**Kick-off: cargo delivery drone for 100 kg**

A rental firm supplies builders, mountain huts and relief teams. It wants a battery-electric multirotor that flies freight in a closed box to places without a road. The crews change every week, so units will be landed hard, knocked and left in the rain. Damaged motors, legs and propellers must be changed on site with hand tools. We plan 100 aircraft a year.

What it must do:

- Carry 100 kg, and hover for 15 minutes with that load.
- Take a standard crate, 600 × 400 × 270 mm, in its box. The box goes in and out at ground level, without tools and without lifting the aircraft.
- Work from small clearings: at most 4 m across the turning rotors.
- Travel in a van with its propellers off, within 1.25 × 1.25 m and 1.2 m high.
- Weigh no more than 100 kg with batteries and empty box, so that four people can carry it.
- Let one person change the batteries by hand, with no lift over 25 kg, while the navigation stays on.
- Land under control at full load after any one motor has failed.
- Hold its heading in a force 6 wind.
- Meet IP65 and work from -10 to 40 °C.

The works cost may reach €35,000 with batteries, and all tooling together €40,000.

We are a light-alloy machining and sheet-metal shop. We have no composites shop and no furnace for heat-treating aluminium, so both would be bought outside.

The designer's answer:

**Lifting 180 kg from a 4 m clearing**

1. **Loads.** I allow 80 kg for the aircraft with batteries and empty box. With freight that is 180 kg, or 1,766 N: 441 N at each of four corners. Each corner gets 900 N of peak thrust, 2.0 times the weight in all. That peak bends the arms.

2. **Eight rotors in four coaxial pairs.** Four single rotors can't spare one. Eight 1,422 mm propellers in a flat ring, at the same spacing, would span 5.4 m, and six would span 4.5 m. Four pairs on a 2,160 mm diagonal span 3.58 m. Neighbouring tips pass about 95 mm apart.

3. **Propellers of 56 inches.** The ideal hover power is 18.8 kW (1,766^1.5 / √(2 × 1.225 × 6.35 m²)). At two thirds efficiency that is 28.2 kW, or 7.05 kWh in 15 minutes. Two packs of 66.6 V and 62 Ah hold 8.26 kWh. Propellers of 40 inches would need about 9.9 kWh.

4. **Motors.** Hover takes 3.5 kW each, about 16 N m at 1,715 rpm, from motors rated at 19. The peak of 32 N m at 2,450 rpm is 8.2 kW, within the kit's 8.5 kW. I buy stator and magnets and make the base and bell. The shaft runs in two 6004 bearings held both ways, because the lower motor hangs. Each bearing's static rating is about 5 kN, against 450 N of thrust.

5. **Leaning pods.** The pods lean 2.5° about their arms, in turn left and right. Shifting 100 N an arm between the opposite pairs adds 4 × 100 × sin 2.5° × 1.08 = 19 N m of yaw for gusts.

**Arms that fold round the cage**

6. **Fold sideways.** Folded up, an arm would stand about 1.5 m high. Folded down, it would meet the leg, which stands 562 mm out on the same diagonal as the fold at 511. Swung 131° about an upright pin, it lies along the cage's side.

7. **Swan-neck roots.** The arms lie 96 mm above the hub's middle. The lower blades then pass about 100 mm over the sloping legs; level arms would leave about 5. The root is a hollow A356 sand casting. Milled from solid, its curved hollow would need two halves and a seam. The flange at the hub bears 900 × 0.908 = 817 N m. Less the arm's own weight, I estimate a peak of 105 MPa against a yield of 165, to be load- and fatigue-tested.

8. **Arm tube.** Bought carbon tube, 60 × 54. At the hinge's mouth it sees 900 × 0.463 = 417 N m, or 57 MPa, to be load-tested with its glued ends.

9. **A fold that stays shut.** Thrust opens the joint's underside with 900 × 0.569 = 512 N m. A hook lever, low on the side away from the hinge pin, draws the halves together with 9 kN.
   - The lock holds 9 × 54.75 = 493 N m about the top edge, which isn't enough alone.
   - The fork's face therefore stands back 0.8 mm on the lock's side. The lock then levers against the hinge pin and loads it with 9 × 35 / 59 = 5.3 kN, which adds 187 N m.
   - The total is 680 N m, 1.33 times the peak, if the draw is 9 kN. That must be measured, new and worn. At mid-height the same lock would reach only 502.
   - The lever is 200 mm long, and I estimate 180 N at its end. A plunger pins it, and a sensor in each fork must see the hook before the motors arm.

**Freight and batteries within reach**

10. **The box slides in from the side.** Hung from above, it would need the aircraft lifted over it. Here its underside is 45.5 mm from the ground, on four taped bearers at most 200 mm apart. At a friction of 0.25 the full box moves with about 250 N. Two keepers turn up behind it by hand, and straps hold its handles. The lid's skirt is 44 mm deep and the room above is 22.5, so the lid can't leave in flight. A crate has about 638 × 534 × 310 mm inside the skirt.

11. **Bolted cage.** Legs of 30 × 2 tube join in milled tees, so a bent lower leg is replaced alone. In a 3 g landing, a 40 × 1.2 bearer with a quarter of the freight sees about 71 MPa against a yield of about 240. The legs' bending must still be worked out, then drop-tested.

12. **Two packs of 15 kg.** One pack would weigh 30 kg. They slide out side by side under the hub, each held by a plunger. Either keeps the electronics alive while the other is changed.

**Metal plates, to hold the price**

13. Carbon laminate would save mass, but we would have to buy it cut. Hub and bay are aluminium sheet from our own laser. The plates are 7075, except the bay's roof and sides. Those are 6061, soft enough for pressed-in fittings.

**Wiring through the fold**

14. Hover draws 423 A, or 53 A a controller. Each controller has its own 125 A fuse and 10 mm² pair. The wires run inside root and tube, and a loose coil in the tube gives the fold its slack. Two converters feed separate channels, one for the flight computer alone.

**Making**

- Laser: hub and bay plates, bus bars, guards.
- Milling: corner blocks, hinge halves, pod cores and sockets, tees, keepers.
- Turning: shafts, pins, studs, motor bases and bells; the bases and bells are then milled.
- Sand casting: 400 roots a year repay a pattern but not a steel die. They need draft, a core and outside heat treatment.
- Moulding: the box, and pod covers and lid in tools that open one way.
- Tube bending: legs and aerial masts.
- Bought: motor kits, controllers, propellers, arm tubes, packs, connectors, avionics, bearings, plungers.

**Assembly and service**

1. Bolt the cage together and slide the battery bay in under its hoops.
2. Build the hub with roots and forks and lead the arms' wires in through them, then fit bars, fuses and signal board.
3. Bolt hub, cage and bay together through the saddles.
4. Fit radio, camera and rangefinder, then top plate, hatch and masts.
5. Build the arms, draw the wires on through their tubes, fit the controllers and pin the arms on.
6. Set each lock with feelers.
7. Fit propellers, packs and box.

A motor comes off whole: its foot screws pass through the bell's windows, and its leads unplug behind the controller. Those plugs aren't in the model yet and must pass 7 mm holes.

**Check against the brief**

| Target | Verdict |
|---|---|
| 100 kg | 2.0 times the weight in thrust by calculation, 1.6 after 5 s; to be tested |
| 15 minutes | 85% of the packs by calculation, 94% at 92 kg; to be tested, also in the cold |
| Crate, loading without tools | crate met, with 638 × 534 × 310 mm of room; raising the full box 45.5 mm onto the bearers is to be tried |
| 4 m | met, 3.58 m |
| Van | met, about 1.13 m square and 1.03 m high |
| 100 kg empty | not shown: estimated 80 kg, perhaps 92; the parts' masses are to be added up, then weighed |
| Battery change | met, 15 kg each, navigation stays on |
| One motor lost | to be tested |
| Force 6, IP65, temperature | to be tested; first work out the wind's yaw moment, and specify packs, connectors and satellite aerials to IP65 |
| Site repair | met for propellers and lower legs, and for motors once their plugs are settled; an upper leg hoop comes with bonded saddles and needs the hub opened, to be tested |
| Cost, tooling | not costed, so quotes are needed before release; own-cut metal plates, cast roots and simple moulds for cover and lid serve them |

Weak spots that stay open:

- The metal plates may bring the mass nearer 92 kg. The thrust is then 1.9 times the weight, and 15 minutes take about 94% of the packs. That leaves too little for cold and ageing: the plates must then get lighter or the packs larger.
- With one motor out, its arm has 450 N against a share of 441, but only about 355 after 5 s, when its controller cuts back to 110 A. At 92 kg the share is 471. So this arm and the opposite one must ease off together, while the two neighbouring arms take up the rest. At 92 kg that is 587 N each, and after 5 s they have 710. But 355 N takes 25 N m from a motor rated at 19, so how long it lasts must be worked out against the descent.
- Peak current is about 156 A a controller, above the fuse's rating, so peaks must be short: if a fuse melts in flight, the arm's other rotor must pull harder and can lose its own. Each controller is therefore set to draw 156 A at most, and more than 110 A for no longer than 5 s in any minute. That heats the fuse like a steady √((5 × 156² + 55 × 110²) / 60) = 115 A, under its 125. In a closed hub at 40 °C a fuse carries less, so its derating must be checked or a larger one fitted. It costs thrust in long gusts: 8 × 355 = 2,840 N are left, 1.6 times the weight, or 1.5 times at 92 kg.
- Taking the propellers off means 32 screws. Left on, they make the folded aircraft about 1.9 m across.
- The lock levers must be shut again after folding. Open, they reach about 1.25 m across.

design.py (build123d, millimetres) builds the pieces and their assembly, and ends with product, the parts list, where each made piece names the folder of its shop programs. Its other words: bodies: what moves as one, the first standing still; joins: how the copies of a body hold; joints: a tree, each at 0 in the pose drawn; stops: copies that meet at the end of a range; cables: drawn only; order: each copy with the way it comes from, and how far; show: about six seconds of the product at work; carries: the load of its use; yearly: how many are made in a year; spec: the ratings, loads, sizes and flows of such a product; drives: what moves each axis; tools: tool points with their payload; balances: it walks, flies, swims or balances. Part 1 of 4:

FILE: design.py
"""Cargo delivery drone for 100 kg: a coaxial octocopter with four folding arms, two packs and a freight box in its landing cage."""
import functools
import math
from bisect import bisect
from itertools import accumulate

from build123d import *


# Layout. Arms are counted from the one at -x, -y, anticlockwise from above; the packs come out toward -y.
ARM_ANGLES = (225, 315, 45, 135)
CORNERS = ((-1, -1), (1, -1), (1, 1), (-1, 1))
ARM_Z, FOLD_R, ROTOR_R = 864, 511, 1080
FOLD_RANGE = 131  # folded, each arm lies along a side of the cage and its pod leaves the next arm's lever room to open
CANT = 2.5  # the pods lean about their arms, in turn left and right
BLADE_ANGLES = (100, 62, 0, 158, 143, 30, 50, 115)  # upper, then lower rotor of each arm
SPIN = (-1, 1, 1, -1, -1, 1, 1, -1)  # 1: anticlockwise from above

# Threads and fits
PITCH = {3: 0.5, 4: 0.7, 5: 0.8, 6: 1, 8: 1.25}
CLEAR = {3: 3.4, 4: 4.5, 5: 5.5, 6: 6.6, 8: 9}
LEAD_IN = 0.5
GLUE_PLAY = 0.06  # on the diameter of a bonded metal seat

# The seams of its walls, the roots' flanges and the pods' faces are bedded in sealant, which isn't drawn
PLATE_T, HUB_PLATE_T = 3, 4  # walls, hatch and bay roof; floor and top
HUB_Z, HUB_H = 768, 62  # middle and clear height
HUB_IN = 151  # centre to the inside of a wall
HUB_OUT = HUB_IN + PLATE_T
FLOOR_TOP, HUB_TOP = HUB_Z - HUB_H / 2, HUB_Z + HUB_H / 2 + HUB_PLATE_T
ROOT_R = 172  # centre to the seat of an arm root
BLOCK_HALF = HUB_IN * math.sqrt(2) - ROOT_R
BLOCK_T, WING_L, WING_T, BLOCK_FILLET = 19, 27, 10, 7
BLOCK_SCREWS = [(u, side * v) for u, v in ((162.5, 23), (161, 45)) for side in (-1, 1)]  # M5, along and across the arm
BLOCK_THREAD, WING_THREAD = 10, 6.5
BOSSES = [(161.5, side * 10.5) for side in (-1, 1)]  # they pass an arm's bending into floor and top as shear
BOSS_D, BOSS_SEAT, BOSS_H = 9.85, 10, 3.5
WALL_HALF = 89
WALL_SCREWS = [(side * 78, z) for side in (-1, 1) for z in (-12, 12)]  # M4
FLOOR_TAB = (78, 177)  # half width and reach of the tabs over the leg saddles
OPENING, OPENING_R = 176, 30
HATCH, HATCH_R, GASKET_T = 210, 45, 3  # the gasket is closed-cell EPDM foam
HATCH_STOP_D, HATCH_STOP_T = 8, 2  # the hatch's screws squeeze the foam by a third and then bear on these
HATCH_Z = HUB_TOP + HATCH_STOP_T
HATCH_SCREWS = [p for a in (-96, 96) for b in (-45, 45) for p in ((a, b), (b, a))]  # M4
LEAD_D, GROMMET_HOLE = 11, 16  # 35 mm2 pack leads
LEAD_X = (-37.5, -12.5, 12.5, 37.5)  # plus, minus, minus, plus
LOOM_D, SMALL_HOLE = 5, 10
DATA_LEADS = [(side * 25, 22) for side in (-1, 1)]  # from the packs
SENSOR_LEAD_X = (-20, 0, 20)  # rangefinder, radio, camera
BUTTON_X, BUTTON_D, BUTTON_L, VENT_X, VENT_D = 47, 16, 22, -47, 12
HATCH_GROMMETS = [(side * 38, -66) for side in (-1, 1)]

# Rows: radius, underside and top from the arm's axis, half width, fullness of the section
ROOT_ROWS = [(178, -125, -67, 28, 6), (205, -125, -66, 28, 6), (250, -116, -53, 28, 6), (315, -89, -24, 28, 6),
             (375, -55, 9, 29, 5), (412, -37, 27, 30, 3), (436, -32, 32, 32, 2)]
ROOT_WALL, CORE_CHAMFER = 4, 2
FLANGE_T, FLANGE_H, FLANGE_DRAFT, GUSSET = 12, 76, 1.5, 4
ROOT_BOLT_PITCH = 23
ROOT_BOLTS = [(side * 34, k * ROOT_BOLT_PITCH) for side in (-1, 1) for k in (-1, 0, 1)]  # M6
# A rib stands behind the lowest bolts, on which the thrust pulls. Rows: distance from the flange's seat, half width, height, rise
ROOT_RIB_ROWS, ROOT_RIB_R, ROOT_THREAD = [(10, 41, 22, 0), (14, 41, 14, 0), (36, 30, 14, 1), (66, 24, 14, 8)], 5, 13
ROOT_PILOT, ROOT_PILOT_D, ROOT_PILOT_L, ROOT_BORE, SPIGOT_BORE = 48, 47.94, 2.5, 40, 48
SUPPLY_D, SIGNAL_D, THIN_D = 7, 4, 3  # an arm's wires
LANE, SIGNAL_LANE = (7, 5), (4, 13)  # where they lie: the four supply wires round the lock sensor's, the controllers' two signal leads above

# Fold. x runs outward from the joint's face; the pin is on +y, the lock on -y
TUBE_D, TUBE_ID, TUBE_SEAT = 60, 54, 60.2
SLEEVE_D, FORK_L, TONGUE_L = 66, 75, 106
COLLAR_T, COLLAR_H, COLLAR_FLAT, COLLAR_R = 22, 70, 14, 10
SEAT_X = 24  # joint face to the shoulder in each sleeve
FOLD_BORE, FOLD_LAND, COLLAR_BORE = 40, 12, 52
BUNG_T, BUNG_OVER = 4, 0.6  # in the fork's mouth; it holds the wires off the rim and keeps rain out of root and hub
GUIDE_PLAY, GUIDE_T, GUIDE_SUNK, GUIDE_THROAT, GUIDE_MOUTH, GUIDE_FLARE = 0.15, 1.5, 0.5, 34, 38, 7  # the wires run over it into the tongue
TUBE_X = SEAT_X + GUIDE_T
PIN_Y, PIN_D, PIN_HEAD, PIN_HEAD_T, PIN_TAIL = 50, 12, 18, 3, 4
CLIP_GROOVE, CLIP_T, CLIP_D = 9, 1.1, 18.5  # DIN 6799 9
LUG_R, LUG_FILLET, FORK_GAP, HEEL_L = 12, 4.2, 36, 7
BUSH_D, BUSH_OVER, BUSH_L, BUSH_FLANGE, BUSH_WALL = 14, 0.04, 12, 20, 1
TONGUE_T = FORK_GAP - 2 * BUSH_WALL - 0.2
STOW_R, STOW_D, STOW_HOLE, STOW_TIP, LUG_TOP, LUG_CORNER = 16.5, 8, 8.2, 9, 13.5, 6  # a pin through all three lugs holds the folded arm
STOW_AT = (STOW_R * math.sin(math.radians(FOLD_RANGE / 2)), PIN_Y + STOW_R * math.cos(math.radians(FOLD_RANGE / 2)))  # in the tongue; the fork's lies opposite
SEAL_ID, SEAL_CORD, GROOVE_W, GROOVE_DEEP = 46, 2, 2.8, 1.6
# On the lock's side of this edge the fork's face stands back: the lock draws against the hinge pin, and both press the faces shut above and below the bore
RELIEF_Y, RELIEF = -9, 0.8
FORK_SCREWS, TONGUE_SCREW = (-62, -38), 57  # M5 and M4, each side

# Lock. It lies low, where the thrust opens the joint, in a slot between two cheeks of each half: pivot at +x, stud at -x.
# It is set to 9 kN of draw: with the lever shut, a 0.1 feeler passes between the tips of the lower cheeks and a 0.15 doesn't. The lever runs on its eccentric in MoS2 paste
LOCK_X, LOCK_Y, LOCK_T, LOCK_RANGE, PIN_PLAY = 12, 44, 10, 40, 0.03
CHEEK_T, LOCK_SLOT, LOCK_BACK = (10, 15.5), 10.5, 30  # lower and upper cheek, the slot's height and its floor
PAD_Y, PAD_R, TONGUE_PAD = 56, 2, 37
PAD_H = sum(CHEEK_T) + LOCK_SLOT
PAD_TOP, SLOT_Z = PAD_H - COLLAR_H / 2, CHEEK_T[0] + LOCK_SLOT / 2 - COLLAR_H / 2
STUD_BUSH_L = 10  # the stud rolls under the cam in two bushes
PIVOT_SEATS, PIVOT_PLAY, PIVOT_THROW = (14, 12, 10), 0.15, 0.8  # in lower cheek, lever and upper cheek; turning the eccentric sets the draw
PIVOT_TURN = 30  # the throw leans so far toward the stud when the hook first touches; the draw is set from there
PIVOT_SPIGOT_L, PIVOT_FLATS, PIVOT_HEAD_T = 6, 17, 4
LOCK_HUB, LOCK_REACH, LOCK_EYE, HANDLE_OUT = 12, 200, 6.5, 10
HANDLE_ROOT, HANDLE_W, HANDLE_BLEND = 56, (8, 5), 20  # where the lever's handle begins, its width there and at the eye
HOOK_L, HOOK_BACK, FINGER_W, FINGER_GAP, THROAT_PLAY = 46, 22, 9, 0.5, 0.4
CAM_PAST = 2.5  # the hook's flank draws the stud in by 2.8, and passes its dead centre this many degrees before the lever is home
CATCH = dict(d=8, pin=4, long=15, flats=10, head=5, knob=18, knob_h=17)  # index plunger M8 x 1; it pins the lever shut and open
CATCH_R, CATCH_ANGLE, CATCH_SLOT, FINE_PITCH = 17, -15, (6.4, 4.4, 2), 1
SENSOR_X, SENSOR_Z, SENSOR_D, SENSOR_SEAT, SENSOR_L, SENSOR_SUNK = -19.5, -17.5, 4, 4.1, 22, 0.2  # the hook reaches it only past the dead centre

# Pod. x runs outward from the rotor axis
CORE_L, CORE_W, CORE_H = 144, 84, 128
CORE_WALL, DECK_T, RIB_Y, RIB_T = 3, 4, 16, 9
SIDE_RIB_T, SIDE_RIB_W = 6, 8  # for the controllers' threads
CORE_WINDOW = (108, 94, 12)  # length, height, corner
POD_DRAIN_X, POD_DRAIN_D = -60, 3  # for rain that enters a folded arm
POD_W, POD_FLAT = 126, 64  # over the controllers, and the height of their outer face
END_SCREWS = [(y, z) for y in (-31, 31) for z in (-59.5, 59.5)]  # M4
END_THREAD = 10
SOCKET_T, SOCKET_L, SOCKET_LIP, SOCKET_BORE, SOCKET_SCREW = 4, 50, 3, 50, 28
REGISTER_H, REGISTER_PLAY, REGISTER_R = 2.5, 0.4, 5  # it enters the core and takes the thrust off the screws
TUBE_END = -CORE_L / 2 + SOCKET_L - SOCKET_LIP
TUBE_L = ROTOR_R + TUBE_END - FOLD_R - TUBE_X
COVER_T, COVER_CROWN, COVER_WALL, COVER_DRAFT, COVER_BLEND = 4, 5, 2.5, 1.5, 0.8
ESC_SCREW_Z, ESC_SUNK = 22, 2
ESC_SCREWS = [(x, side * ESC_SCREW_Z) for x in (-61, 61) for side in (-1, 1)]  # M4
ESC_T = (POD_W - CORE_W) / 2
LAMP_X, LAMP_W, LAMP_H, LAMP_T = 47, 14, 45, 3

# Motor. z runs from the pod's deck toward the propeller
BELL_D, BELL_TOP = 148, 80
NECK_D, NECK_H = 84, 16
FOOT_PILOT, FOOT_PILOT_L, FOOT_T, FOOT_PCD = 48, 2.5, 8, 61
GUARD_D, GUARD_SEAT, GUARD_T, GUARD_VENTS, GUARD_VENT_D, GUARD_VENT_R = 146, 81, 1.5, 12, 22, 57
STATOR_D, STATOR_SEAT, STATOR_Z, STATOR_H, SLOTS, END_TURN = 138, 78, 31, 32, 36, 6
BASE_TOP, ROOM_D, SLOT_W, AIRWAYS = 58, (48, 74), 28, 4
DRAIN_ANGLES, DRAIN_D = (90, 180, 270), 4  # they let rain out of the room
PHASE_ANGLES, PHASE_HOLE = (-17, 0, 17), 7
LEAD_BUSH_D, LEAD_BUSH_BORE, LEAD_BUSH_L, LEAD_BUSH_RIM, LEAD_BUSH_RIM_T = 6.9, 4.5, 16, 8.5, 1  # it grips its lead
SHAFT_D, BEARING_D, BEARING_W, RING_D, SHOULDER_BORE = 20, 42, 12, 27, 38  # bearing 6004-2RS C3
BEARING_SEAT, JOURNAL_D, BEARING_FLOAT = 42.02, 20.01, 0.15  # H7 and k5; the outer rings are bonded where the shaft's stack sets them, so nothing is strained
BEARING_Z = (3, BASE_TOP - BEARING_W)
SHAFT_HEAD, SHAFT_TOP, SHAFT_BORE, SHAFT_BORE_L, SHAFT_THREAD = 26, 93, 15, 50, 16  # its end guides the bell before the magnets pull
KEY_W, KEY_L, KEY_Z, KEY_SEAT, KEYWAY, KEYWAY_PLAY = 4, 10, 70, 2.5, 1.8, 0.05  # DIN 6885 A 4 x 4 x 10
SPACER_D, SPACER_BORE = 24, SHAFT_D + 0.2
YOKE_ID, YOKE_Z, MAGNETS, AIR_GAP = 144, (19.5, 69), 42, 0.7
BELL_UNDER, BELL_WEB, BELL_RIM_ID, BELL_BOSS, BELL_NOSE, BELL_NOSE_ROOT = 65, 4, 138, 50, 26, 31
VENTS, VENT_W, VENT_TOP = 18, 14, 75
WINDOWS, WINDOW_R, SPOKE_W, WINDOW_CORNER = 6, (25.5, 65), 11, 6  # the foot screws come out through them, so a motor is changed whole
ROTOR_WASHER_D, ROTOR_WASHER_T, CUP_BORE, CUP_DEEP = 24, 19, 20.05, 13.5  # a cup, centred on the shaft's end: the propeller's pilot
PROP_HUB_D, PROP_HUB_T, PROP_PCD, PROP_PLATE_D, PROP_PLATE_T = 72, 16, 38, 54, 3
# Propeller 56 x 20 inch. Rows: radius, chord, blade angle, thickness, height and lead of the leading edge
BLADE_ROWS = [(22, 52, 0, 14, 0, 26), (50, 54, 3, 12, 1.5, 27), (85, 66, 11, 11, 4.5, 29), (125, 94, 17, 11, 6, 33), (170, 110, 18, 11, 7, 36),
              (240, 108, 16, 10, 8, 36), (340, 95, 13, 8, 9, 32), (460, 76, 10.5, 6, 12, 25), (580, 56, 8.5, 4, 16, 17), (660, 40, 7.5, 3, 20, 9),
              (711, 16, 7, 1.6, 22, -4)]

# Cage
LEG_D, LEG_WALL, LEG_BEND = 30, 2, 60
LEG_X, LEG_Y, KNEE_Z = 400, 395, 445
HOOP_X, HOOP_Y, HOOP_Z = 210, 145, 714
SKID_Z, RAIL_Z, RAIL_D, RAIL_WALL = 25, 236, 22, 1.5
SLIP = 0.2  # play of a tube in its sleeve
ELBOW_END, SKID_SLEEVE, SKID_SLEEVE_D, SKID_BOLT_X = 80, 380, 34, 100
BEARER_X, BEARER_D, BEARER_WALL = 298, 40, 1.2  # the box slides in over the skid, from +y, on four bearers
BEARERS = (-BEARER_X, -SKID_BOLT_X, SKID_BOLT_X, BEARER_X)
TAPE_W, TAPE_L, TAPE_T = 20, 510, 0.5
TEE_SEAT = 21  # leg's axis to the end of a cross tube
CROSS_L = 2 * (LEG_Y - TEE_SEAT)
TEE_D, TEE_SHOULDER, TEE_FILLET, TEE_CORNER, RAIL_TEE_BOLT = 37, 22, 8.5, 5, 26
RAIL_TEE = dict(long=80, neck=30, tube=RAIL_D, branch=29, reach=52, bolt=40)
FOOT_TEE = dict(long=48, neck=38, tube=32, branch=BEARER_D - 2 * BEARER_WALL - SLIP, reach=48, bolt=38)  # its branch is a spigot in the bearer
SPIGOT_LIP, SPIGOT_FLOOR = 10, 28  # a middle bearer's spigot, from the skid's axis
PAD_D, PAD_T = 28, SKID_Z - FOOT_TEE["neck"] / 2
SADDLE_X = 62  # the saddles are bonded to the hoops, which keeps the cage from swaying
SADDLE_L, SADDLE_H, SADDLE_W, SADDLE_PITCH = 58, 19, 28, 44  # M6
KEEPER, KEEPER_Y, KEEPER_FOOT, KEEPER_LEAD = (40, 24, 12), 270, 12, 3  # the box runs against these, which enter pockets under it
TURN_Y, TURN_L, TURN_D, TURN_PLAY, TURN_RANGE = 295.5, 34, 46, 0.3, 90  # behind the box two keepers turn up about the bearers
TURN_W, TURN_H, TURN_PLATE, TURN_CATCH_AT, TURN_HOLE = 28, 60, 5, 22, 5.2
TURN_CATCH = dict(d=10, pin=5, long=17, flats=13, head=6, knob=21, knob_h=20)  # index plunger M10 x 1
TURN_SEAT = BEARER_D / 2 + 0.5 + TURN_CATCH["long"]
RIVET_D, RIVET_HOLE, RIVET_HEAD, RIVET_HEAD_T = 4, 4.1, 8.4, 1.7  # their heads stop a keeper both ways round and both ways along

BAY_X, BAY_Y, BAY_Z = 156, 245, 420  # inside half width, half length, top of the floor
BAY_T, BAY_FLOOR_T = 1.5, 2
ROOF_Z = HOOP_Z - SADDLE_H - PLATE_T
BAY_H = ROOF_Z - BAY_Z
BRACKET, BRACKET_T, BRACKET_HOLE = 20, 4, 12
BRACKET_Y = [85 * (k - 2.5) for k in range(6)]
DIVIDER_Y = (-170, 0, 170)
DIVIDER_WINDOW, DIVIDER_POST, DIVIDER_RAIL = 190, 25, 28
DIAMONDS = [(-131, 558, 38, 60), (131, 558, 38, 60), (0, 505, 26, 42), (0, 611, 26, 42)]  # y, z, width, height
BACK_Y, TAB_Z, TAB_W, TAB_PLAY = 232, (480, 633), 40, 0.2
ROOF_X = BAY_X + BAY_T + BRACKET
NOSE_W, NOSE_Y = 120, 368  # the roof's tongue, which carries radio, camera and rangefinder
CLINCH_HOLE, CLINCH_D, CLINCH_H, CLINCH_SHANK = {4: 5.4, 6: 8.7}, {4: 7.9, 6: 11}, {4: 2, 6: 4}, 0.9
PACK_W, PACK_L, PACK_H, PACK_REBATE = 153, 470, 265, 23
PACK_NOSE, PACK_TAPER = 14, 20  # its tapered back finds the bay
PACK_X = (BAY_X + BAY_T / 2) / 2
PACK_FRONT = BACK_Y - PACK_L
PACK_LOCK, PACK_LOCK_D, PACK_CHECK = (-226, BAY_Z + PACK_H / 2), 7.5, 330  # y, z; a second hole stops the pack when it is so far out
PACK_PIN_D, PACK_PIN_OUT, PACK_PIN_TRAVEL, PACK_PIN_HOLE, PACK_PIN_BODY, PACK_PIN_KNOB = 6.3, 9, 8, 8.3, (10.3, 10), (12.7, 5)
PACK_GUIDE, PACK_GUIDE_AT, GUIDE_PITCH = (14, 260, 6), (124, -113), 102  # under the roof, 1 over the pack: it keeps a drawn pack level
PACK_OUTLETS, DATA_OUTLET = ((-32, 636), (36, 560)), (48, 600)  # plus, minus and data: x from the pack's middle, z
PLUG_W, PLUG_T, INLET_L, PLUG_L, PLUG_NOSE, POLE_PITCH = 62, 25, 62, 48, 20, 25  # two poles, 350 A class, and four signal contacts; plus is at -x
PLUG_WALL, PLUG_KEY = 4, 6  # two bevelled corners key the nose
LATCH_T, LATCH_W, LATCH_GAP, LATCH_Y, LATCH_TAIL, BARB_Y, BARB_IN, LATCH_RANGE = 2, 10, 1.5, 17, 32, (-8, -14), 1.5, 5  # a sprung rocker on the inlet
MOUNT_T, MOUNT_R, MOUNT_TILT, MOUNT_FOOT, MOUNT_W = 2.5, 3, 55, 60, 66
MOUNT_AT = ((-30, -250, 0), (100, -262, 32))  # x, y, turn; the right mount sits 12 further out
MOUNT_SCREWS, INLET_SCREWS = (36, 52), [(side * 25.5, 42) for side in (-1, 1)]  # M4; the inlet's lie outside its poles

# Power distribution
POST_D, POST_H, TALL_POST_H, POST_THREAD, POST_STUD, BAR_T = 16, 14, 20, 9, 12, 3
MINUS_Z, PLUS_Z = FLOOR_TOP + POST_H, FLOOR_TOP + TALL_POST_H
PLUS_STEM, PLUS_HEAD, PLUS_Y, BAR_W = (44, 52), 94, -50, 18  # the stem's width and end, the head's length and place
PLUS_STUDS, PLUS_POSTS = [(x, PLUS_Y) for x in LEAD_X[::3]], [(0, PLUS_Y), (0, 0)]
FUSE_X, FUSE_Y, FUSE_PITCH, FUSE_LUG_TURN = 12, (30, 10), 40, (35, 20)  # an arm's upper and lower rotor
MINUS_IN, MINUS_R = (88, 65), 14
MINUS_STUD = (57, 74)
MINUS_PACK_STUDS = [(x, -MINUS_STUD[1]) for x in LEAD_X[1:3]]
LUG_W, LUG_L, LUG_BARREL, BARREL_LIFT = 15, 32, 13, 0.2
FUSE_LUG_W, FUSE_LUG_L, FUSE_LUG_BARREL = 12, 27, 8
PLUS_TAPS, MINUS_TAPS = [[(side * x, y) for side in (-1, 1)] for x, y in ((17, 46), (MINUS_IN[0] + BAR_W / 2, -9))]  # M3, for the converters
RING_W, RING_T, RING_L, RING_BARREL, TAP_FUSE = 5.7, 0.75, 9, 3.3, (6, 22)
CONVERTER, CONVERTER_X, CONVERTER_SCREW = (36, 64, 22), 130, 39

# Avionics
BOARD, BOARD_T, BOARD_R, BOARD_HOLE, BOARD_POST = (122, 118), 1.6, 4, 3.2, 35  # it stands over the bars, with its plugs under the hatch
BOARD_HOLES = [(sx * 56, sy * 54) for sx, sy in CORNERS]
BOARD_PLUGS = ({f"{name} {k + 1}": (sx * x, sy * y) for k, (sx, sy) in enumerate(CORNERS) for name, x, y in (("upper", 45, 52), ("lower", 47, 42), ("lock", 54, 32))}
               | {f"{name} {n + 1}": (side * x, y) for n, side in enumerate((-1, 1)) for name, x, y in (("supply", 54, 0), ("pack", 25, -52), ("computer", 6, -30))}
               | {"camera": (-20, 52), "radio": (0, 52), "rangefinder": (20, 52), "button": (-30, 42)})
COMPUTER, CUBE = (95, 45, 10), (38, 38, 22)
DAMPER_D, DAMPER_H = 8, 6
DAMPERS = [(x, y) for x in (-42, 42) for y in (-17, 17)]
MAST_D, MAST_WALL, MAST_BEND, MAST_RISE = 12, 1.5, 24, 27
MAST_CLAMP_L, MAST_CLAMP_H, MAST_CLAMP_W, MAST_PITCH, MAST_SEAT, MAST_SLIT = 32, 16, 20, 22, 12.05, 1.5  # M4
MAST_X, MAST_KNEE, AERIAL_X, MAST_CLAMP_X = 118, 196, 345, 136
MAST_Z = HUB_TOP + MAST_CLAMP_H / 2
MAST_ELBOW = MAST_Z + (AERIAL_X - MAST_KNEE) * math.tan(math.radians(MAST_RISE))
MAST_TOP, AERIAL_D, AERIAL_Z, AERIAL_L = 922, 26, 903, 72
RADIO, RADIO_AT, RADIO_SCREWS, WHIP_X, WHIP_D, WHIP_L = (96, 44, 20), (0, 276), 53, 34, 12, 120
CAMERA, CAMERA_AT = (30, 30, 30), (-32, 345)
RANGER, RANGER_AT, RANGER_EYE, EAR_SCREW = (30, 34, 22), (30, 345), 22, 20

# Freight box
BOX_L, BOX_W, BOX_H, BOX_DRAFT, BOX_R, BOX_CHAMFER = 704, 600, 350, 1, 22, 18
BOX_WALL, BOX_FLOOR, LID_SKIN = 20, 30, 10
FOAM_DENSITY = 0.0001  # g/mm3
BOX_Z = SKID_Z + BEARER_D / 2 + TAPE_T
LID_T, LID_L, CREST_L = 22, 690, 616  # the lid lies between the crests of the long walls
SKIRT_H, SKIRT_T = 44, 12  # twice as deep as the room under the bay, so the lid can't leave in the air
SIDE_RECESS = ((58, 452, 5, -3), (250, 510, 0.5, -3))  # foot and head: height, width, depth of the inner and the outer face
END_RECESS = ((50, 360, 10, -3), (170, 400, 3, -3))
END_RIB = ((86, 120, 14, 1), (175, 40, 14, 1))
NOTCH_X, NOTCH_W, NOTCH_DEEP = 220, 40, 6
HANDLE_Z, HANDLE_PLATE, HANDLE_SEAT, HANDLE_HOLE = 246, (130, 50, 2), 2, 11.5
HANDLE_SCREWS = [(y, z) for y in (-54, 54) for z in (-16, 16)]  # M5
HANDLE_X = BOX_L / 2 - HANDLE_SEAT - 2
HANDLE_SLEEVE_D, HANDLE_SLEEVE_L, HANDLE_SLEEVE_WALL = 12, 23, 3  # the screws clamp on these and not on the foam
BACKING_X, BACKING_T, BACKING_WINDOW = HANDLE_X - HANDLE_SLEEVE_L, 5, (90, 26, 8)
BAIL_D, BAIL_W, BAIL_AT = 8, 84, (16, -32)
STRAP_W, STRAP_T = 50, 2.5

ON = (Align.CENTER, Align.CENTER, Align.MIN)
UNDER = (Align.CENTER, Align.CENTER, Align.MAX)


def polar(r, angle):
    return (r * math.cos(math.radians(angle)), r * math.sin(math.radians(angle)))


def turned_by(points, angle):
    return [tuple(Vector(*p).rotate(Axis.Z, angle))[:2] for p in points]


def facing(at, way):
    """The place at a point with its z along way."""
    return Location(Plane(at, z_dir=way))


FOOT_SCREWS = [polar(FOOT_PCD / 2, 45 + 90 * k) for k in range(4)]  # M6
PHASE_HOLES = [polar(FOOT_PCD / 2, a) for a in PHASE_ANGLES]
PROP_SCREWS = [polar(PROP_PCD / 2, 45 + 90 * k) for k in range(4)]  # M6
PLATE_SCREWS = [p for a in ARM_ANGLES for p in turned_by(BLOCK_SCREWS, a)]
PLATE_BOSSES = [p for a in ARM_ANGLES for p in turned_by(BOSSES, a)]
KEEPERS = [(side * BEARER_X, -KEEPER_Y) for side in (-1, 1)]
SADDLES = [(sx * SADDLE_X, sy * HOOP_Y) for sx, sy in CORNERS]
SADDLE_BOLTS = [(x, y + side * SADDLE_PITCH / 2) for x, y in SADDLES for side in (-1, 1)]
MAST_SCREWS = [(sx * MAST_CLAMP_X, sy * MAST_PITCH / 2) for sx in (-1, 1) for sy in (-1, 1)]
FUSE_STUDS = [(sx * FUSE_X, sy * y) for sx, sy in CORNERS for y in FUSE_Y]
FUSE_POSTS = [(sx * (FUSE_X + FUSE_PITCH), sy * y) for sx, sy in CORNERS for y in FUSE_Y]
MINUS_STUDS = [(sx * MINUS_STUD[0], sy * MINUS_STUD[1]) for sx, sy in CORNERS]
POSTS = FUSE_POSTS + MINUS_STUDS + PLUS_POSTS
CONVERTER_SCREWS = [(sx * CONVERTER_X, sy * CONVERTER_SCREW) for sx in (-1, 1) for sy in (-1, 1)]
MOUNT_HOLES = [(x + u, y + v) for x, y, a in MOUNT_AT for u, v in turned_by([(0, s) for s in MOUNT_SCREWS], a)]
NOSE_SCREWS = [(x + side * reach, y) for (x, y), reach in ((RADIO_AT, RADIO_SCREWS), (CAMERA_AT, EAR_SCREW), (RANGER_AT, EAR_SCREW)) for side in (-1, 1)]  # M3
DIVIDER_HOLES = [(BAY_T / 2 + BRACKET_HOLE, y) for y in DIVIDER_Y]
ROOF_HOLES = [(side * (BAY_X + BAY_T + BRACKET_HOLE), y) for side in (-1, 1) for y in BRACKET_Y] + DIVIDER_HOLES
FLOOR_HOLES = [(side * (BAY_X - BRACKET_HOLE), y) for side in (-1, 1) for y in BRACKET_Y] + DIVIDER_HOLES
PACK_GUIDES = [(side * PACK_GUIDE_AT[0], PACK_GUIDE_AT[1]) for side in (-1, 1)]
GUIDE_SCREWS = [(0, k * GUIDE_PITCH) for k in (-1, 0, 1)]  # M4
GUIDE_HOLES = [(x, y + v) for x, y in PACK_GUIDES for _, v in GUIDE_SCREWS]
CATCH_HOLES = [polar(CATCH_R, CATCH_ANGLE - a) for a in (0, LOCK_RANGE)]  # in the lever: shut and open
CATCH_AT = (LOCK_X + CATCH_HOLES[0][0], CATCH_HOLES[0][1] - LOCK_Y)
LATCH_AT = (-PLUG_W / 2 - LATCH_GAP - LATCH_T / 2, LATCH_Y, PLUG_T / 2)
PIVOT_OFF = polar(PIVOT_THROW, PIVOT_TURN - 90)  # from the lever's hub
STUD_AT, PIVOT_AT = (-LOCK_X, -LOCK_Y), (LOCK_X + PIVOT_OFF[0], PIVOT_OFF[1] - LOCK_Y)


# ---------------------------------------------------------------- features

def bore(d, depth):
    """A hole down from each current place."""
    Cylinder(d / 2, depth, align=UNDER, mode=Mode.SUBTRACT)


def drill_depth(m, thread):
    return thread + 3 * PITCH[m]


def tap_blind(m, thread):
    """A blind thread down from each current place, with the tap drill's run-out."""
    bore(m, thread)
    bore(m - PITCH[m], drill_depth(m, thread))


def round_holes(d, points):
    """Holes in the current sketch."""
    with Locations(*points):
        Circle(d / 2, mode=Mode.SUBTRACT)


def lathed(*profile):
    """A solid of revolution about z through (radius, z)."""
    with BuildPart() as part:
        with BuildSketch(Plane.XZ):
            Polygon(*profile, align=None)
        revolve(axis=Axis.Z)
    return part.part


def bent_tube(points, d, wall, radius):
    with BuildPart() as tube:
        with BuildLine() as path:
            FilletPolyline(*points, radius=radius)
        with BuildSketch(Plane(points[0], z_dir=Vector(points[1]) - Vector(points[0]))):
            Circle(d / 2)
            Circle(d / 2 - wall, mode=Mode.SUBTRACT)
        sweep(path=path.line)
    return tube.part


def cross_holes(d, way, *points):
    """Holes right through a tube or sleeve, square to its axis."""
    with Locations(*[facing(p, way) for p in points]):
        Cylinder(d / 2, 90, mode=Mode.SUBTRACT)


# ---------------------------------------------------------------- hub

def hub_outline():
    with BuildSketch() as outline:
        Rectangle(2 * HUB_OUT, 2 * HUB_OUT)
        Rectangle(2 * ROOT_R - 1, 2 * ROOT_R - 1, rotation=45, mode=Mode.INTERSECT)
    return outline.sketch


def make_hub_floor():
    with BuildPart() as plate:
        with BuildSketch():
            add(hub_outline())
            RectangleRounded(2 * FLOOR_TAB[0], 2 * FLOOR_TAB[1], 8)
            round_holes(CLEAR[5], PLATE_SCREWS)
            round_holes(BOSS_SEAT, PLATE_BOSSES)
            round_holes(CLEAR[6], SADDLE_BOLTS)
            round_holes(6, POSTS)
            round_holes(4, CONVERTER_SCREWS)
            round_holes(3, BOARD_HOLES)
        extrude(amount=HUB_PLATE_T)
    return plate.part


def make_hub_top():
    with BuildPart() as plate:
        with BuildSketch():
            add(hub_outline())
            RectangleRounded(OPENING, OPENING, OPENING_R, mode=Mode.SUBTRACT)
            round_holes(CLEAR[5], PLATE_SCREWS)
            round_holes(BOSS_SEAT, PLATE_BOSSES)
            round_holes(4, HATCH_SCREWS + MAST_SCREWS)
        extrude(amount=HUB_PLATE_T)
    return plate.part


def make_hatch():
    with BuildPart() as plate:
        with BuildSketch():
            RectangleRounded(HATCH, HATCH, HATCH_R)
            round_holes(CLEAR[4], HATCH_SCREWS)
            round_holes(3, DAMPERS)
            round_holes(SMALL_HOLE, HATCH_GROMMETS)
        extrude(amount=PLATE_T)
    return plate.part


def make_hatch_gasket():
    with BuildPart() as gasket:
        with BuildSketch():
            RectangleRounded(HATCH, HATCH, HATCH_R)
            RectangleRounded(OPENING, OPENING, OPENING_R, mode=Mode.SUBTRACT)
            round_holes(HATCH_STOP_D + 0.2, HATCH_SCREWS)
        extrude(amount=GASKET_T)
    return gasket.part


def hub_wall(*holes):
    with BuildPart() as wall:
        with BuildSketch():
            RectangleRounded(2 * WALL_HALF, HUB_H - 0.4, 1.5)
            round_holes(CLEAR[4], WALL_SCREWS)
            for d, places in holes:
                round_holes(d, places)
        extrude(amount=PLATE_T)
    return wall.part


def make_hub_side_wall():
    return hub_wall()


def make_hub_lead_wall():
    return hub_wall((GROMMET_HOLE, [(x, 0) for x in LEAD_X]), (SMALL_HOLE, DATA_LEADS))


def make_hub_sensor_wall():
    return hub_wall((SMALL_HOLE, [(x, 0) for x in SENSOR_LEAD_X]), (BUTTON_D + 0.2, [(BUTTON_X, 0)]), (VENT_D + 0.2, [(VENT_X, 0)]))


def wing_holes():
    """Where the walls' screws enter a corner block, and the way they point out."""
    out = []
    for side in (-1, 1):
        (x, y), way = turned_by([(HUB_IN, -side * WALL_SCREWS[-1][0])], side * 45)[0], (*polar(1, side * 45), 0)
        out += [((x, y, z), way) for _, z in WALL_SCREWS[:2]]
    return out


def make_corner_block():
    """x runs outward from the hub's centre."""
    run, back = WING_L / math.sqrt(2), WING_T / math.sqrt(2)
    heel = (ROOT_R - run - back, BLOCK_HALF + run - back)
    half = [(ROOT_R, BLOCK_HALF), (ROOT_R - run, BLOCK_HALF + run), heel, (ROOT_R - BLOCK_T, sum(heel) - ROOT_R + BLOCK_T)]
    with BuildPart() as block:
        with BuildSketch() as plan:
            Polygon(*half, *[(x, -y) for x, y in half[::-1]], align=None)
            fillet([v for v in plan.vertices() if abs(v.X - ROOT_R + BLOCK_T) < 0.01], BLOCK_FILLET)
        extrude(amount=HUB_H / 2, both=True)
        with Locations(*BOSSES):
            Cylinder(BOSS_D / 2, HUB_H + 2 * BOSS_H)
        with Locations(Plane.YZ.offset(ROOT_R)):
            bore(ROOT_BORE, BLOCK_T)
            bore(ROOT_PILOT, ROOT_PILOT_L + 1)
            with Locations(*ROOT_BOLTS):
                bore(CLEAR[6], BLOCK_T)
        with Locations(*[facing((x, y, side * HUB_H / 2), (0, 0, side)) for x, y in BLOCK_SCREWS for side in (-1, 1)]):
            tap_blind(5, BLOCK_THREAD)
        with Locations(*[facing(at, way) for at, way in wing_holes()]):
            tap_blind(4, WING_THREAD)
    return block.part


# ---------------------------------------------------------------- arm root

def section(x, y0, y1, half, n, slope):
    """The outline across X at x, y0 to y1 high and 2 x half wide. n: 2 an ellipse, 6 nearly square. Both halves lean in from the parting by slope."""
    y, high, edges = (y0 + y1) / 2, (y1 - y0) / 2, []
    for wide in (half, -half):
        lean = slope * half
        turns = [k * math.pi / 400 for k in range(401)]
        rise = [abs(math.sin(t)) ** (2 / n) if 0 < k < 400 else 0 for k, t in enumerate(turns)]
        fine = [Vector(x, y + (high - lean * r) * math.copysign(abs(math.cos(t)) ** (2 / n), math.cos(t)), wide * r) for t, r in zip(turns, rise)]
        run = [0, *accumulate((b - a).length for a, b in zip(fine, fine[1:]))]
        spots = [(bisect(run, s := run[-1] * k / 12) - 1, s) for k in range(1, 12)]
        points = [fine[0], *(fine[i] + (fine[i + 1] - fine[i]) * ((s - run[i]) / (run[i + 1] - run[i])) for i, s in spots), fine[-1]]
        ways = [Vector(0, -lean, way * wide).normalized() * (run[-1] / 12) for way in (1, -1)]
        edges.append(Edge.make_spline(points, ways, parameters=list(range(13)), scale=False))
    return Wire(edges)


def even(rows, count=18, end_level=True):
    """Rows at even steps, on curves that pass through the given ones, never overshoot them and start level."""
    steps = [b[0] - a[0] for a, b in zip(rows, rows[1:])]
    rates = [[(v - u) / h for u, v in zip(a, b)] for a, b, h in zip(rows, rows[1:], steps)]
    level = [1] + [0] * (len(rows[0]) - 1)
    slopes = [level, *([2 * p * q / (p + q) if p * q > 0 else 0 for p, q in zip(a, b)] for a, b in zip(rates, rates[1:])), level if end_level else [1, *[1.5 * r for r in rates[-1][1:]]]]
    out = []
    for i in range(count):
        s, k = i * sum(steps) / (count - 1), 0
        while k < len(steps) - 1 and s > steps[k]:
            s, k = s - steps[k], k + 1
        t, h = s / steps[k], steps[k]
        out.append([(1 + 2 * t) * (1 - t) ** 2 * a + t * (1 - t) ** 2 * h * p + t * t * (3 - 2 * t) * b + t * t * (t - 1) * h * q
                    for a, b, p, q in zip(rows[k], rows[k + 1], slopes[k], slopes[k + 1])])
    return out


def slope_at(rows, k, column):
    a, b = rows[max(k - 1, 0)], rows[min(k + 1, len(rows) - 1)]
    return (b[column] - a[column]) / (b[0] - a[0])


@functools.cache
def root_neck(wall=0):
    """The swan-neck's skin, or with a wall the room inside it. x runs outward from the hub's centre, y is up."""
    rows = ROOT_ROWS if not wall else [(ROOT_R + FLANGE_T, *ROOT_ROWS[0][1:]), *ROOT_ROWS[1:-1], (ROOT_ROWS[-1][0] - 6, *ROOT_ROWS[-1][1:])]
    rows = even(rows)
    thick = lambda k, column: wall * math.hypot(1, slope_at(rows, k, column))

    def outline(k, shift=0, inset=0):
        x, y0, y1, half, n = rows[k]
        return section(x + shift, y0 + thick(k, 1) + inset, y1 - thick(k, 2) - inset, half - wall - inset, n, math.tan(math.radians(2)))
    if wall:  # the core's ends are bevelled
        blends = [[outline(k), outline(k, way * CORE_CHAMFER, CORE_CHAMFER)] for k, way in ((0, -1), (len(rows) - 1, 1))]
    else:  # a gusset all round, into the flange
        blends = [[outline(0, FLANGE_T / 2 - 2, -GUSSET), outline(0, FLANGE_T / 2 + GUSSET - 1, 1)]]
    return Solid.make_loft([outline(k) for k in range(len(rows))]).fuse(*map(Solid.make_loft, blends))


ROOT_FACE = Plane((ROOT_R, HUB_Z - ARM_Z, 0), x_dir=(0, 0, 1), z_dir=(-1, 0, 0))
SPIGOT_END = Plane.YZ.offset(FOLD_R - SEAT_X)
SPIGOT_L = FOLD_R - SEAT_X - ROOT_ROWS[-1][0]


def rib_section(half, high, rise):
    """Across the neck, with draft from the parting."""
    with BuildSketch() as outline:
        with Locations((0, rise - ROOT_BOLT_PITCH)):
            Trapezoid(high, half, 90 - FLANGE_DRAFT, rotation=-90, align=(Align.CENTER, Align.MIN))
        fillet(outline.vertices().group_by(Axis.X)[-1], ROOT_RIB_R)
        mirror(about=Plane.YZ)
    return outline.sketch


def root_rib():
    """A wedge that leads the pull of the lowest bolts past the gusset and runs out in the neck's sides."""
    with BuildPart() as rib:
        for x, *sizes in ROOT_RIB_ROWS:
            with BuildSketch(ROOT_FACE.offset(-x)):
                add(rib_section(*sizes))
        loft(ruled=True)
    return rib.part


def root_flange(stock=0):
    """The flange and its rib, with draft from the parting; stock lies on its seat."""
    behind = stock + math.ceil(BLOCK_HALF * math.tan(math.radians(FLANGE_DRAFT)) * 10) / 10
    with BuildPart() as flange:
        with BuildSketch():
            with Locations((ROOT_R - behind, HUB_Z - ARM_Z)):
                Rectangle(FLANGE_T + behind, FLANGE_H, align=(Align.MIN, Align.CENTER))
        extrude(amount=BLOCK_HALF, both=True, taper=FLANGE_DRAFT)
        add(root_rib())
        if not stock:
            split(bisect_by=Plane.YZ.offset(ROOT_R))
    return flange.part


def make_arm_root():
    with BuildPart() as root:
        add(root_neck())
        add(root_flange())
        with Locations(ROOT_FACE):
            Cylinder(ROOT_PILOT_D / 2, ROOT_PILOT_L, align=ON)
        with Locations(SPIGOT_END):
            Cylinder(TUBE_D / 2, SPIGOT_L, align=UNDER)
        add(root_neck(ROOT_WALL), mode=Mode.SUBTRACT)
        with Locations(SPIGOT_END):
            bore(SPIGOT_BORE, SPIGOT_L + 6)
        with Locations(ROOT_FACE.offset(ROOT_PILOT_L)):
            bore(ROOT_BORE, ROOT_PILOT_L + FLANGE_T)
        with Locations(ROOT_FACE), Locations(*ROOT_BOLTS):
            tap_blind(6, ROOT_THREAD)
        cross_holes(5, (0, 0, 1), *[(FOLD_R + x, 0, 0) for x in FORK_SCREWS])
    return root.part


# ---------------------------------------------------------------- fold

def touching(r, x, y, way):
    """Where a line from x, y touches a circle about the origin; way 1 is the anticlockwise one."""
    return polar(r, math.degrees(math.atan2(y, x) + way * math.acos(r / math.hypot(x, y))))


def lug_plan(side):
    """Collar and lug from above; side is -1 for the fork, 1 for the tongue, whose heel is the folded stop."""
    stop = PIN_Y - SLEEVE_D / 2
    if side > 0:
        tip = [(COLLAR_T, LUG_TOP), *turned_by([(-HEEL_L, -stop), (0, -stop)], -FOLD_RANGE)]
    else:
        tip = [(-COLLAR_T, LUG_TOP), (-LUG_R, LUG_TOP), touching(LUG_R, -LUG_R, LUG_TOP, -1)]
    with BuildSketch() as plan:
        with Locations((0, PIN_Y)):
            Circle(LUG_R)
        Polygon(*[(0, -PAD_Y), (side * COLLAR_T, -PAD_Y), *[(x, PIN_Y + y) for x, y in tip], (0, PIN_Y)][::side], align=None)
        fillet(plan.vertices().sort_by_distance((side * COLLAR_T, PIN_Y + LUG_TOP, 0))[0], LUG_CORNER)
        fillet(plan.vertices().sort_by_distance((0, PIN_Y - LUG_R, 0))[0], LUG_FILLET)
        if side > 0:
            fillet(plan.vertices().sort_by_distance(Vector(0, PIN_Y) + Vector(tip[-1]) * (LUG_R / stop))[0], LUG_FILLET)
    return plan.sketch


def collar_section(reach):
    """The collar across the arm, from the lock's cheeks to the lug's side."""
    high = COLLAR_H / 2
    with BuildSketch() as collar:
        Polygon((-PAD_Y, -high), (reach, -high), (reach, high), (-COLLAR_FLAT, high), (-PAD_Y, PAD_TOP), align=None)
        fillet(collar.vertices().sort_by_distance((-COLLAR_FLAT, high, 0))[0], COLLAR_R)
        fillet(collar.vertices().sort_by_distance((-PAD_Y, -high, 0))[0], PAD_R)
    return collar.sketch


def pad_section():
    """The tongue's sleeve with the pad of the catch, across the arm."""
    corners = [(-PAD_Y, PAD_TOP), (-PAD_Y, PAD_TOP - CHEEK_T[1])]
    with BuildSketch() as pad:
        Circle(SLEEVE_D / 2)
        Polygon(touching(SLEEVE_D / 2, *corners[0], -1), *corners, touching(SLEEVE_D / 2, *corners[1], 1), align=None)
    return pad.sketch


def hinge_half(side, length):
    with BuildPart() as half:
        extrude(lug_plan(side), amount=COLLAR_H / 2, both=True)
        extrude(Plane.YZ * collar_section(2 * PIN_Y), amount=2 * COLLAR_T, both=True, mode=Mode.INTERSECT)
        if side > 0:
            extrude(Plane.YZ.offset(COLLAR_T) * pad_section(), amount=TONGUE_PAD - COLLAR_T)
        with Locations(facing((side * length, 0, 0), (side, 0, 0))):
            Cylinder(SLEEVE_D / 2, length - COLLAR_T, align=UNDER)
            bore(TUBE_SEAT, length - SEAT_X)
            bore(COLLAR_BORE, length - FOLD_LAND)
            bore(FOLD_BORE, length)
            Cone(TUBE_SEAT / 2 - 0.1, TUBE_SEAT / 2 + LEAD_IN, LEAD_IN + 0.1, align=UNDER, mode=Mode.SUBTRACT)
        with Locations((0, -LOCK_BACK, SLOT_Z)):  # the lever's slot
            Box(2 * length, PAD_Y, LOCK_SLOT, align=(Align.CENTER, Align.MAX, Align.CENTER), mode=Mode.SUBTRACT)
        with Locations((0, -SLEEVE_D / 2, PAD_TOP)):  # the upper cheek's top
            Box(2 * length, PAD_Y, COLLAR_H, align=(Align.CENTER, Align.MAX, Align.MIN), mode=Mode.SUBTRACT)
        cross_holes(STOW_HOLE, (0, 0, 1), (side * STOW_AT[0], STOW_AT[1], 0))
    return half.part


def make_hinge_fork():
    with BuildPart() as fork:
        add(hinge_half(-1, FORK_L))
        with Locations((0, SLEEVE_D / 2, 0)):
            Box(4 * COLLAR_T, 2 * PIN_Y, FORK_GAP, align=(Align.CENTER, Align.MIN, Align.CENTER), mode=Mode.SUBTRACT)
        cross_holes(PIN_D, (0, 0, 1), (0, PIN_Y, 0))
        cross_holes(BUSH_D, (0, 0, 1), (*STUD_AT, 0))
        with Locations((0, RELIEF_Y, 0)):
            Box(RELIEF, PAD_Y, COLLAR_H, align=(Align.MAX, Align.MAX, Align.CENTER), mode=Mode.SUBTRACT)
        with BuildSketch(Plane.YZ):
            Circle((SEAL_ID + SEAL_CORD + GROOVE_W) / 2)
            Circle((SEAL_ID + SEAL_CORD - GROOVE_W) / 2, mode=Mode.SUBTRACT)
        extrude(amount=-GROOVE_DEEP, mode=Mode.SUBTRACT)
        cross_holes(CLEAR[5], (0, 1, 0), *[(x, 0, 0) for x in FORK_SCREWS])
        with Locations(facing((SENSOR_X, -LOCK_BACK, SENSOR_Z), (0, -1, 0))):
            bore(SENSOR_SEAT, SENSOR_L)
    return fork.part


def make_hinge_tongue():
    with BuildPart() as tongue:
        add(hinge_half(1, TONGUE_L))
        with Locations(*[(0, SLEEVE_D / 2, side * (TONGUE_T + COLLAR_H) / 2) for side in (-1, 1)]):
            Box(4 * COLLAR_T, 2 * PIN_Y, COLLAR_H, align=(Align.CENTER, Align.MIN, Align.CENTER), mode=Mode.SUBTRACT)
        cross_holes(BUSH_D, (0, 0, 1), (0, PIN_Y, 0))
        cross_holes(4, (0, 1, 0), (TONGUE_SCREW, 0, 0))
        with Locations(facing((*PIVOT_AT, -COLLAR_H / 2), (0, 0, -1))):
            bore(PIVOT_SEATS[0], CHEEK_T[0])
            bore(PIVOT_SEATS[2], CHEEK_T[0] + LOCK_SLOT + PIVOT_SPIGOT_L + 0.5)
            bore(5, PAD_H)
        with Locations((*CATCH_AT, PAD_TOP)):
            bore(CATCH["d"], CHEEK_T[1])
    return tongue.part


def make_harness_bung():
    with BuildPart() as bung:
        with BuildSketch():
            Circle((FOLD_BORE + BUNG_OVER) / 2)
            round_holes(SUPPLY_D, [(sx * LANE[0], sy * LANE[1]) for sx, sy in CORNERS])
            round_holes(SIGNAL_D, [(side * SIGNAL_LANE[0], SIGNAL_LANE[1]) for side in (-1, 1)])
        extrude(amount=BUNG_T)
    return bung.part

GUIDE_OUTSIDE = [((FOLD_BORE - GUIDE_PLAY) / 2 - 0.3, GUIDE_SUNK), ((FOLD_BORE - GUIDE_PLAY) / 2, GUIDE_SUNK + 0.3), ((FOLD_BORE - GUIDE_PLAY) / 2, SEAT_X),
                 (TUBE_D / 2 - 0.3, SEAT_X), (TUBE_D / 2 - 0.3, TUBE_X)]
GUIDE_INSIDE = [(GUIDE_MOUTH / 2, GUIDE_SUNK), (GUIDE_THROAT / 2, GUIDE_SUNK + GUIDE_FLARE), (GUIDE_THROAT / 2, TUBE_X)]
FLARE_R = (GUIDE_FLARE ** 2 + ((GUIDE_MOUTH - GUIDE_THROAT) / 2) ** 2) / (GUIDE_MOUTH - GUIDE_THROAT)


def make_harness_guide():
    """A bell mouth; the tube's end traps its flange. The joint's face is z = 0."""
    with BuildPart() as guide:
        with BuildSketch(Plane.XZ):
            with BuildLine():
                Polyline(GUIDE_INSIDE[0], *GUIDE_OUTSIDE, *GUIDE_INSIDE[:0:-1])
                TangentArc(*GUIDE_INSIDE[1::-1], tangent=(0, -1))
            make_face()
        revolve(axis=Axis.Z)
    return guide.part


def pin_profile(grip):
    """A headed pin with the groove of its clip; the head's underside is z = 0."""
    r, groove = (PIN_D - PIN_PLAY) / 2, (-grip - 0.3, -grip - 0.35 - CLIP_T)
    return [(0, PIN_HEAD_T), (PIN_HEAD / 2 - LEAD_IN, PIN_HEAD_T), (PIN_HEAD / 2, PIN_HEAD_T - LEAD_IN), (PIN_HEAD / 2, 0), (r, 0), (r, groove[0]), (CLIP_GROOVE / 2, groove[0]),
            (CLIP_GROOVE / 2, groove[1]), (r, groove[1]), (r, -grip - PIN_TAIL + LEAD_IN), (r - LEAD_IN, -grip - PIN_TAIL), (0, -grip - PIN_TAIL)]


def make_hinge_pin():
    return lathed(*pin_profile(COLLAR_H))


def make_lock_stud():
    return lathed(*pin_profile(PAD_H))


# Diameter, top and throw of journal, eccentric and spigot
PIVOT_STEPS = [(d - PIVOT_PLAY, top, throw) for d, top, throw in
               zip(PIVOT_SEATS, (CHEEK_T[0] - 0.1, CHEEK_T[0] + LOCK_SLOT - 0.2, CHEEK_T[0] + LOCK_SLOT + PIVOT_SPIGOT_L), (0, PIVOT_THROW, 0))]


def make_lock_pivot():
    """Its head bears on z = 0."""
    with BuildPart() as pivot:
        with BuildSketch():
            RegularPolygon(PIVOT_FLATS / 2, 6, major_radius=False)
        extrude(amount=-PIVOT_HEAD_T)
        for d, top, throw in PIVOT_STEPS:
            with Locations((0, throw)):
                Cylinder(d / 2, top, align=ON)
        cross_holes(CLEAR[5], (0, 0, 1), (0, 0, 0))
    return pivot.part


TO_FLANK, ALONG_FLANK = Vector(polar(1, 180 - CAM_PAST)), Vector(polar(1, 90 - CAM_PAST))
FINGER_Y = LOCK_Y - LOCK_BACK - FINGER_GAP
FLANK_FOOT = Vector(-2 * LOCK_X, 0) + TO_FLANK * PIN_D / 2
FLANK_TIP = FLANK_FOOT + ALONG_FLANK * (FINGER_Y - FLANK_FOOT.Y) / ALONG_FLANK.Y
THROAT_W = PIN_D + THROAT_PLAY
TAIL_R = LOCK_Y - LOCK_BACK - polar(CATCH_R, CATCH_ANGLE + LOCK_RANGE)[1]  # the open lever's tail meets the slot's floor
GRIP_HOLES = [(-x, -HANDLE_OUT) for x in (HOOK_L, LOCK_REACH)]  # for a seal and a lanyard


def make_lock_lever():
    """Drawn shut, with the handle along the fork; the origin is the pivot."""
    throat, (tail_x, tail_y) = FLANK_FOOT - TO_FLANK * THROAT_W, CATCH_HOLES[1]
    shoulder, finger = (-HOOK_L, LOCK_EYE - HANDLE_OUT), (FLANK_TIP.X - FINGER_W, FINGER_Y)
    spine = (-2 * LOCK_X, -HOOK_BACK)
    inner, outer = [[(-x, side * w / 2 - HANDLE_OUT) for x, w in zip((HANDLE_ROOT, LOCK_REACH), HANDLE_W)] for side in (1, -1)]
    with BuildPart() as lever:
        with BuildSketch() as plan:
            Circle(LOCK_HUB)
            SlotCenterPoint((Vector(CATCH_HOLES[0]) + Vector(CATCH_HOLES[1])) / 2, CATCH_HOLES[0], 2 * TAIL_R)
            Polygon((0, 0), touching(LOCK_HUB, throat.X, throat.Y, -1), throat, FLANK_FOOT, FLANK_TIP, finger, shoulder, *inner, *outer[::-1], spine,
                    (tail_x, tail_y - TAIL_R), (tail_x, tail_y), align=None)
            with Locations(GRIP_HOLES[1]):
                Circle(LOCK_EYE)
            round_holes(THROAT_W, [(FLANK_FOOT + throat) / 2])
            for corner, r in ((FLANK_TIP, 1.5), (finger, 3), (shoulder, 8), ((LOCK_HUB, 0), 3), *[(at, HANDLE_BLEND) for at in (inner[0], outer[0], spine)]):
                fillet(plan.vertices().sort_by_distance(Vector(corner))[0], r)
            fillet([v for v in plan.vertices() if -LOCK_REACH < v.X < LOCK_EYE - LOCK_REACH and abs(v.Y + HANDLE_OUT) > 1], 8)
            round_holes(PIVOT_SEATS[1], [(0, 0)])
            round_holes(CLEAR[6], GRIP_HOLES)
            with PolarLocations(CATCH_R, 2, CATCH_ANGLE - LOCK_RANGE, LOCK_RANGE, endpoint=True):
                RectangleRounded(*CATCH_SLOT, mode=Mode.SUBTRACT)
        extrude(amount=LOCK_T)
    return lever.part


def make_arm_tube(cant):
    with BuildPart() as tube:
        with Locations(Plane.YZ):
            Cylinder(TUBE_D / 2, TUBE_L, align=ON)
            Cylinder(TUBE_ID / 2, TUBE_L, align=ON, mode=Mode.SUBTRACT)
        cross_holes(4.1, (0, 1, 0), (TONGUE_SCREW - TUBE_X, 0, 0))
        cross_holes(4.1, (0, *polar(1, 90 + cant)), (TUBE_L - SOCKET_L + SOCKET_LIP + SOCKET_SCREW, 0, 0))
    return tube.part


# ---------------------------------------------------------------- pod

def quartered(points):
    """A closed outline from its first quarter, anticlockwise: (x, y, corner radius)."""
    half = points + [(-x, y, r) for x, y, r in points[::-1]]
    return half + [(-x, -y, r) for x, y, r in half]


CORE_OUTLINE = quartered([(CORE_W / 2, CORE_H / 2, 1.5)])
SIDE_RIB = [(CORE_W / 2 - thick, ESC_SCREW_Z + side * (SIDE_RIB_W / 2 + SIDE_RIB_T - thick), 1.5) for side in (-1, 1) for thick in (SIDE_RIB_T, CORE_WALL)[::side]]
CORE_VOID = quartered([*SIDE_RIB, (CORE_W / 2 - CORE_WALL, CORE_H / 2 - RIB_T, 4), (RIB_Y, CORE_H / 2 - RIB_T, 1.5), (RIB_Y - RIB_T + DECK_T, CORE_H / 2 - DECK_T, 3)])
REGISTER = (CORE_W - 2 * SIDE_RIB_T - REGISTER_PLAY, CORE_H - 2 * RIB_T - REGISTER_PLAY, REGISTER_R)
POD_OUTLINE = quartered([(POD_W / 2, POD_FLAT / 2, 5), (CORE_W / 2, CORE_H / 2, 5)])
DECKS = [Pos(0, 0, CORE_H / 2), Rot(180, 0, 0) * Pos(0, 0, CORE_H / 2)]


def rounded_polygon(corners):
    with BuildSketch() as shape:
        Polygon(*[(x, y) for x, y, _ in corners], align=None)
        for x, y, r in corners:
            fillet(shape.vertices().sort_by_distance((x, y, 0))[0], r)
    return shape.sketch


def make_pod_core():
    with BuildPart() as core:
        with BuildSketch(Plane.YZ):
            add(rounded_polygon(CORE_OUTLINE))
            add(rounded_polygon(CORE_VOID), mode=Mode.SUBTRACT)
        extrude(amount=CORE_L / 2, both=True)
        with BuildSketch(Plane.XZ):
            RectangleRounded(*CORE_WINDOW)
            with Locations(*ESC_SCREWS):
                Circle(2)
        extrude(amount=CORE_W / 2, both=True, mode=Mode.SUBTRACT)
        with Locations(*DECKS):
            bore(FOOT_PILOT, RIB_T)
            with Locations(*FOOT_SCREWS):
                bore(6, RIB_T)
            with Locations(*PHASE_HOLES):
                bore(PHASE_HOLE, RIB_T)
        with Locations(DECKS[1]), Locations((POD_DRAIN_X, 0)):
            bore(POD_DRAIN_D, RIB_T)
        with Locations(*[facing((side * CORE_L / 2, y, z), (side, 0, 0)) for side in (-1, 1) for y, z in END_SCREWS]):
            tap_blind(4, END_THREAD)
    return core.part


def make_pod_socket():
    """Shuts the pod's inner end and takes the tube; z points into the pod."""
    with BuildPart() as socket:
        with BuildSketch():
            add(rounded_polygon(POD_OUTLINE))
            round_holes(CLEAR[4], END_SCREWS)
        extrude(amount=-SOCKET_T)
        with BuildSketch():
            RectangleRounded(*REGISTER)
        extrude(amount=REGISTER_H)
        Cylinder(SLEEVE_D / 2, SOCKET_L, align=ON)
        with Locations(facing((0, 0, -SOCKET_T), (0, 0, -1))):
            bore(TUBE_SEAT, SOCKET_T + SOCKET_L - SOCKET_LIP)
            bore(SOCKET_BORE, SOCKET_T + SOCKET_L)
            Cone(TUBE_SEAT / 2 - 0.1, TUBE_SEAT / 2 + LEAD_IN, LEAD_IN + 0.1, align=UNDER, mode=Mode.SUBTRACT)
        cross_holes(4, (0, 1, 0), (0, 0, SOCKET_SCREW))
    return socket.part


def crown(inset):
    """The outline of the cover's raised middle, which leaves the screws their seats."""
    return rounded_polygon(quartered([(POD_W / 2 - inset, POD_FLAT / 2 - inset / 2, 4), (CORE_W / 2 + 6 - inset, CORE_H / 2 - 10 - inset, 4)]))


def cover_hollow():
    with BuildPart(mode=Mode.PRIVATE) as hollow:
        loft([crown(2), Pos(0, 0, COVER_T + COVER_CROWN - COVER_WALL) * crown(7.5)], ruled=True)
        fillet(hollow.edges().group_by(Axis.Z)[-1], COVER_WALL / 2)
    return hollow.part


def make_pod_cover():
    with BuildPart() as cover:
        extrude(rounded_polygon(POD_OUTLINE), amount=COVER_T, taper=COVER_DRAFT)
        loft([Pos(0, 0, COVER_T) * crown(1), Pos(0, 0, COVER_T + COVER_CROWN) * crown(6)], ruled=True)
        fillet(cover.faces().filter_by(Axis.Z).sort_by(Axis.Z)[1].inner_wires()[0].edges(), COVER_BLEND)
        add(cover_hollow(), mode=Mode.SUBTRACT)
        with Locations(*[(y, z, COVER_T) for y, z in END_SCREWS]):
            bore(CLEAR[4], COVER_T)
    return cover.part


def make_speed_controller():
    """Potted in a finned case; its back lies on z = 0, x runs along the arm."""
    with BuildPart() as case:
        with BuildSketch(Plane.YZ):
            Polygon((-CORE_H / 2 + 2, 0), (CORE_H / 2 - 2, 0), (CORE_H / 2 - 2, 2), (POD_FLAT / 2, ESC_T), (-POD_FLAT / 2, ESC_T), (-CORE_H / 2 + 2, 2), align=None)
        extrude(amount=CORE_L / 2 - 0.5, both=True)
        with Locations((0, 0, 3)), GridLocations(9, CORE_H - 24, 15, 2):
            Box(5, 34, ESC_T, align=ON, mode=Mode.SUBTRACT)
        with Locations((LAMP_X, 0, ESC_T)):
            Box(LAMP_W, LAMP_H, LAMP_T - 1, align=UNDER, mode=Mode.SUBTRACT)
        with Locations(*[(x, z, ESC_T) for x, z in ESC_SCREWS]):
            bore(CLEAR[4], ESC_T)
            bore(8.5, ESC_SUNK)
    return case.part


def make_position_lamp():
    with BuildPart() as lens:
        Box(LAMP_W, LAMP_H, LAMP_T, align=ON)
        chamfer(lens.edges().group_by(Axis.Z)[-1], 0.8)
    return lens.part
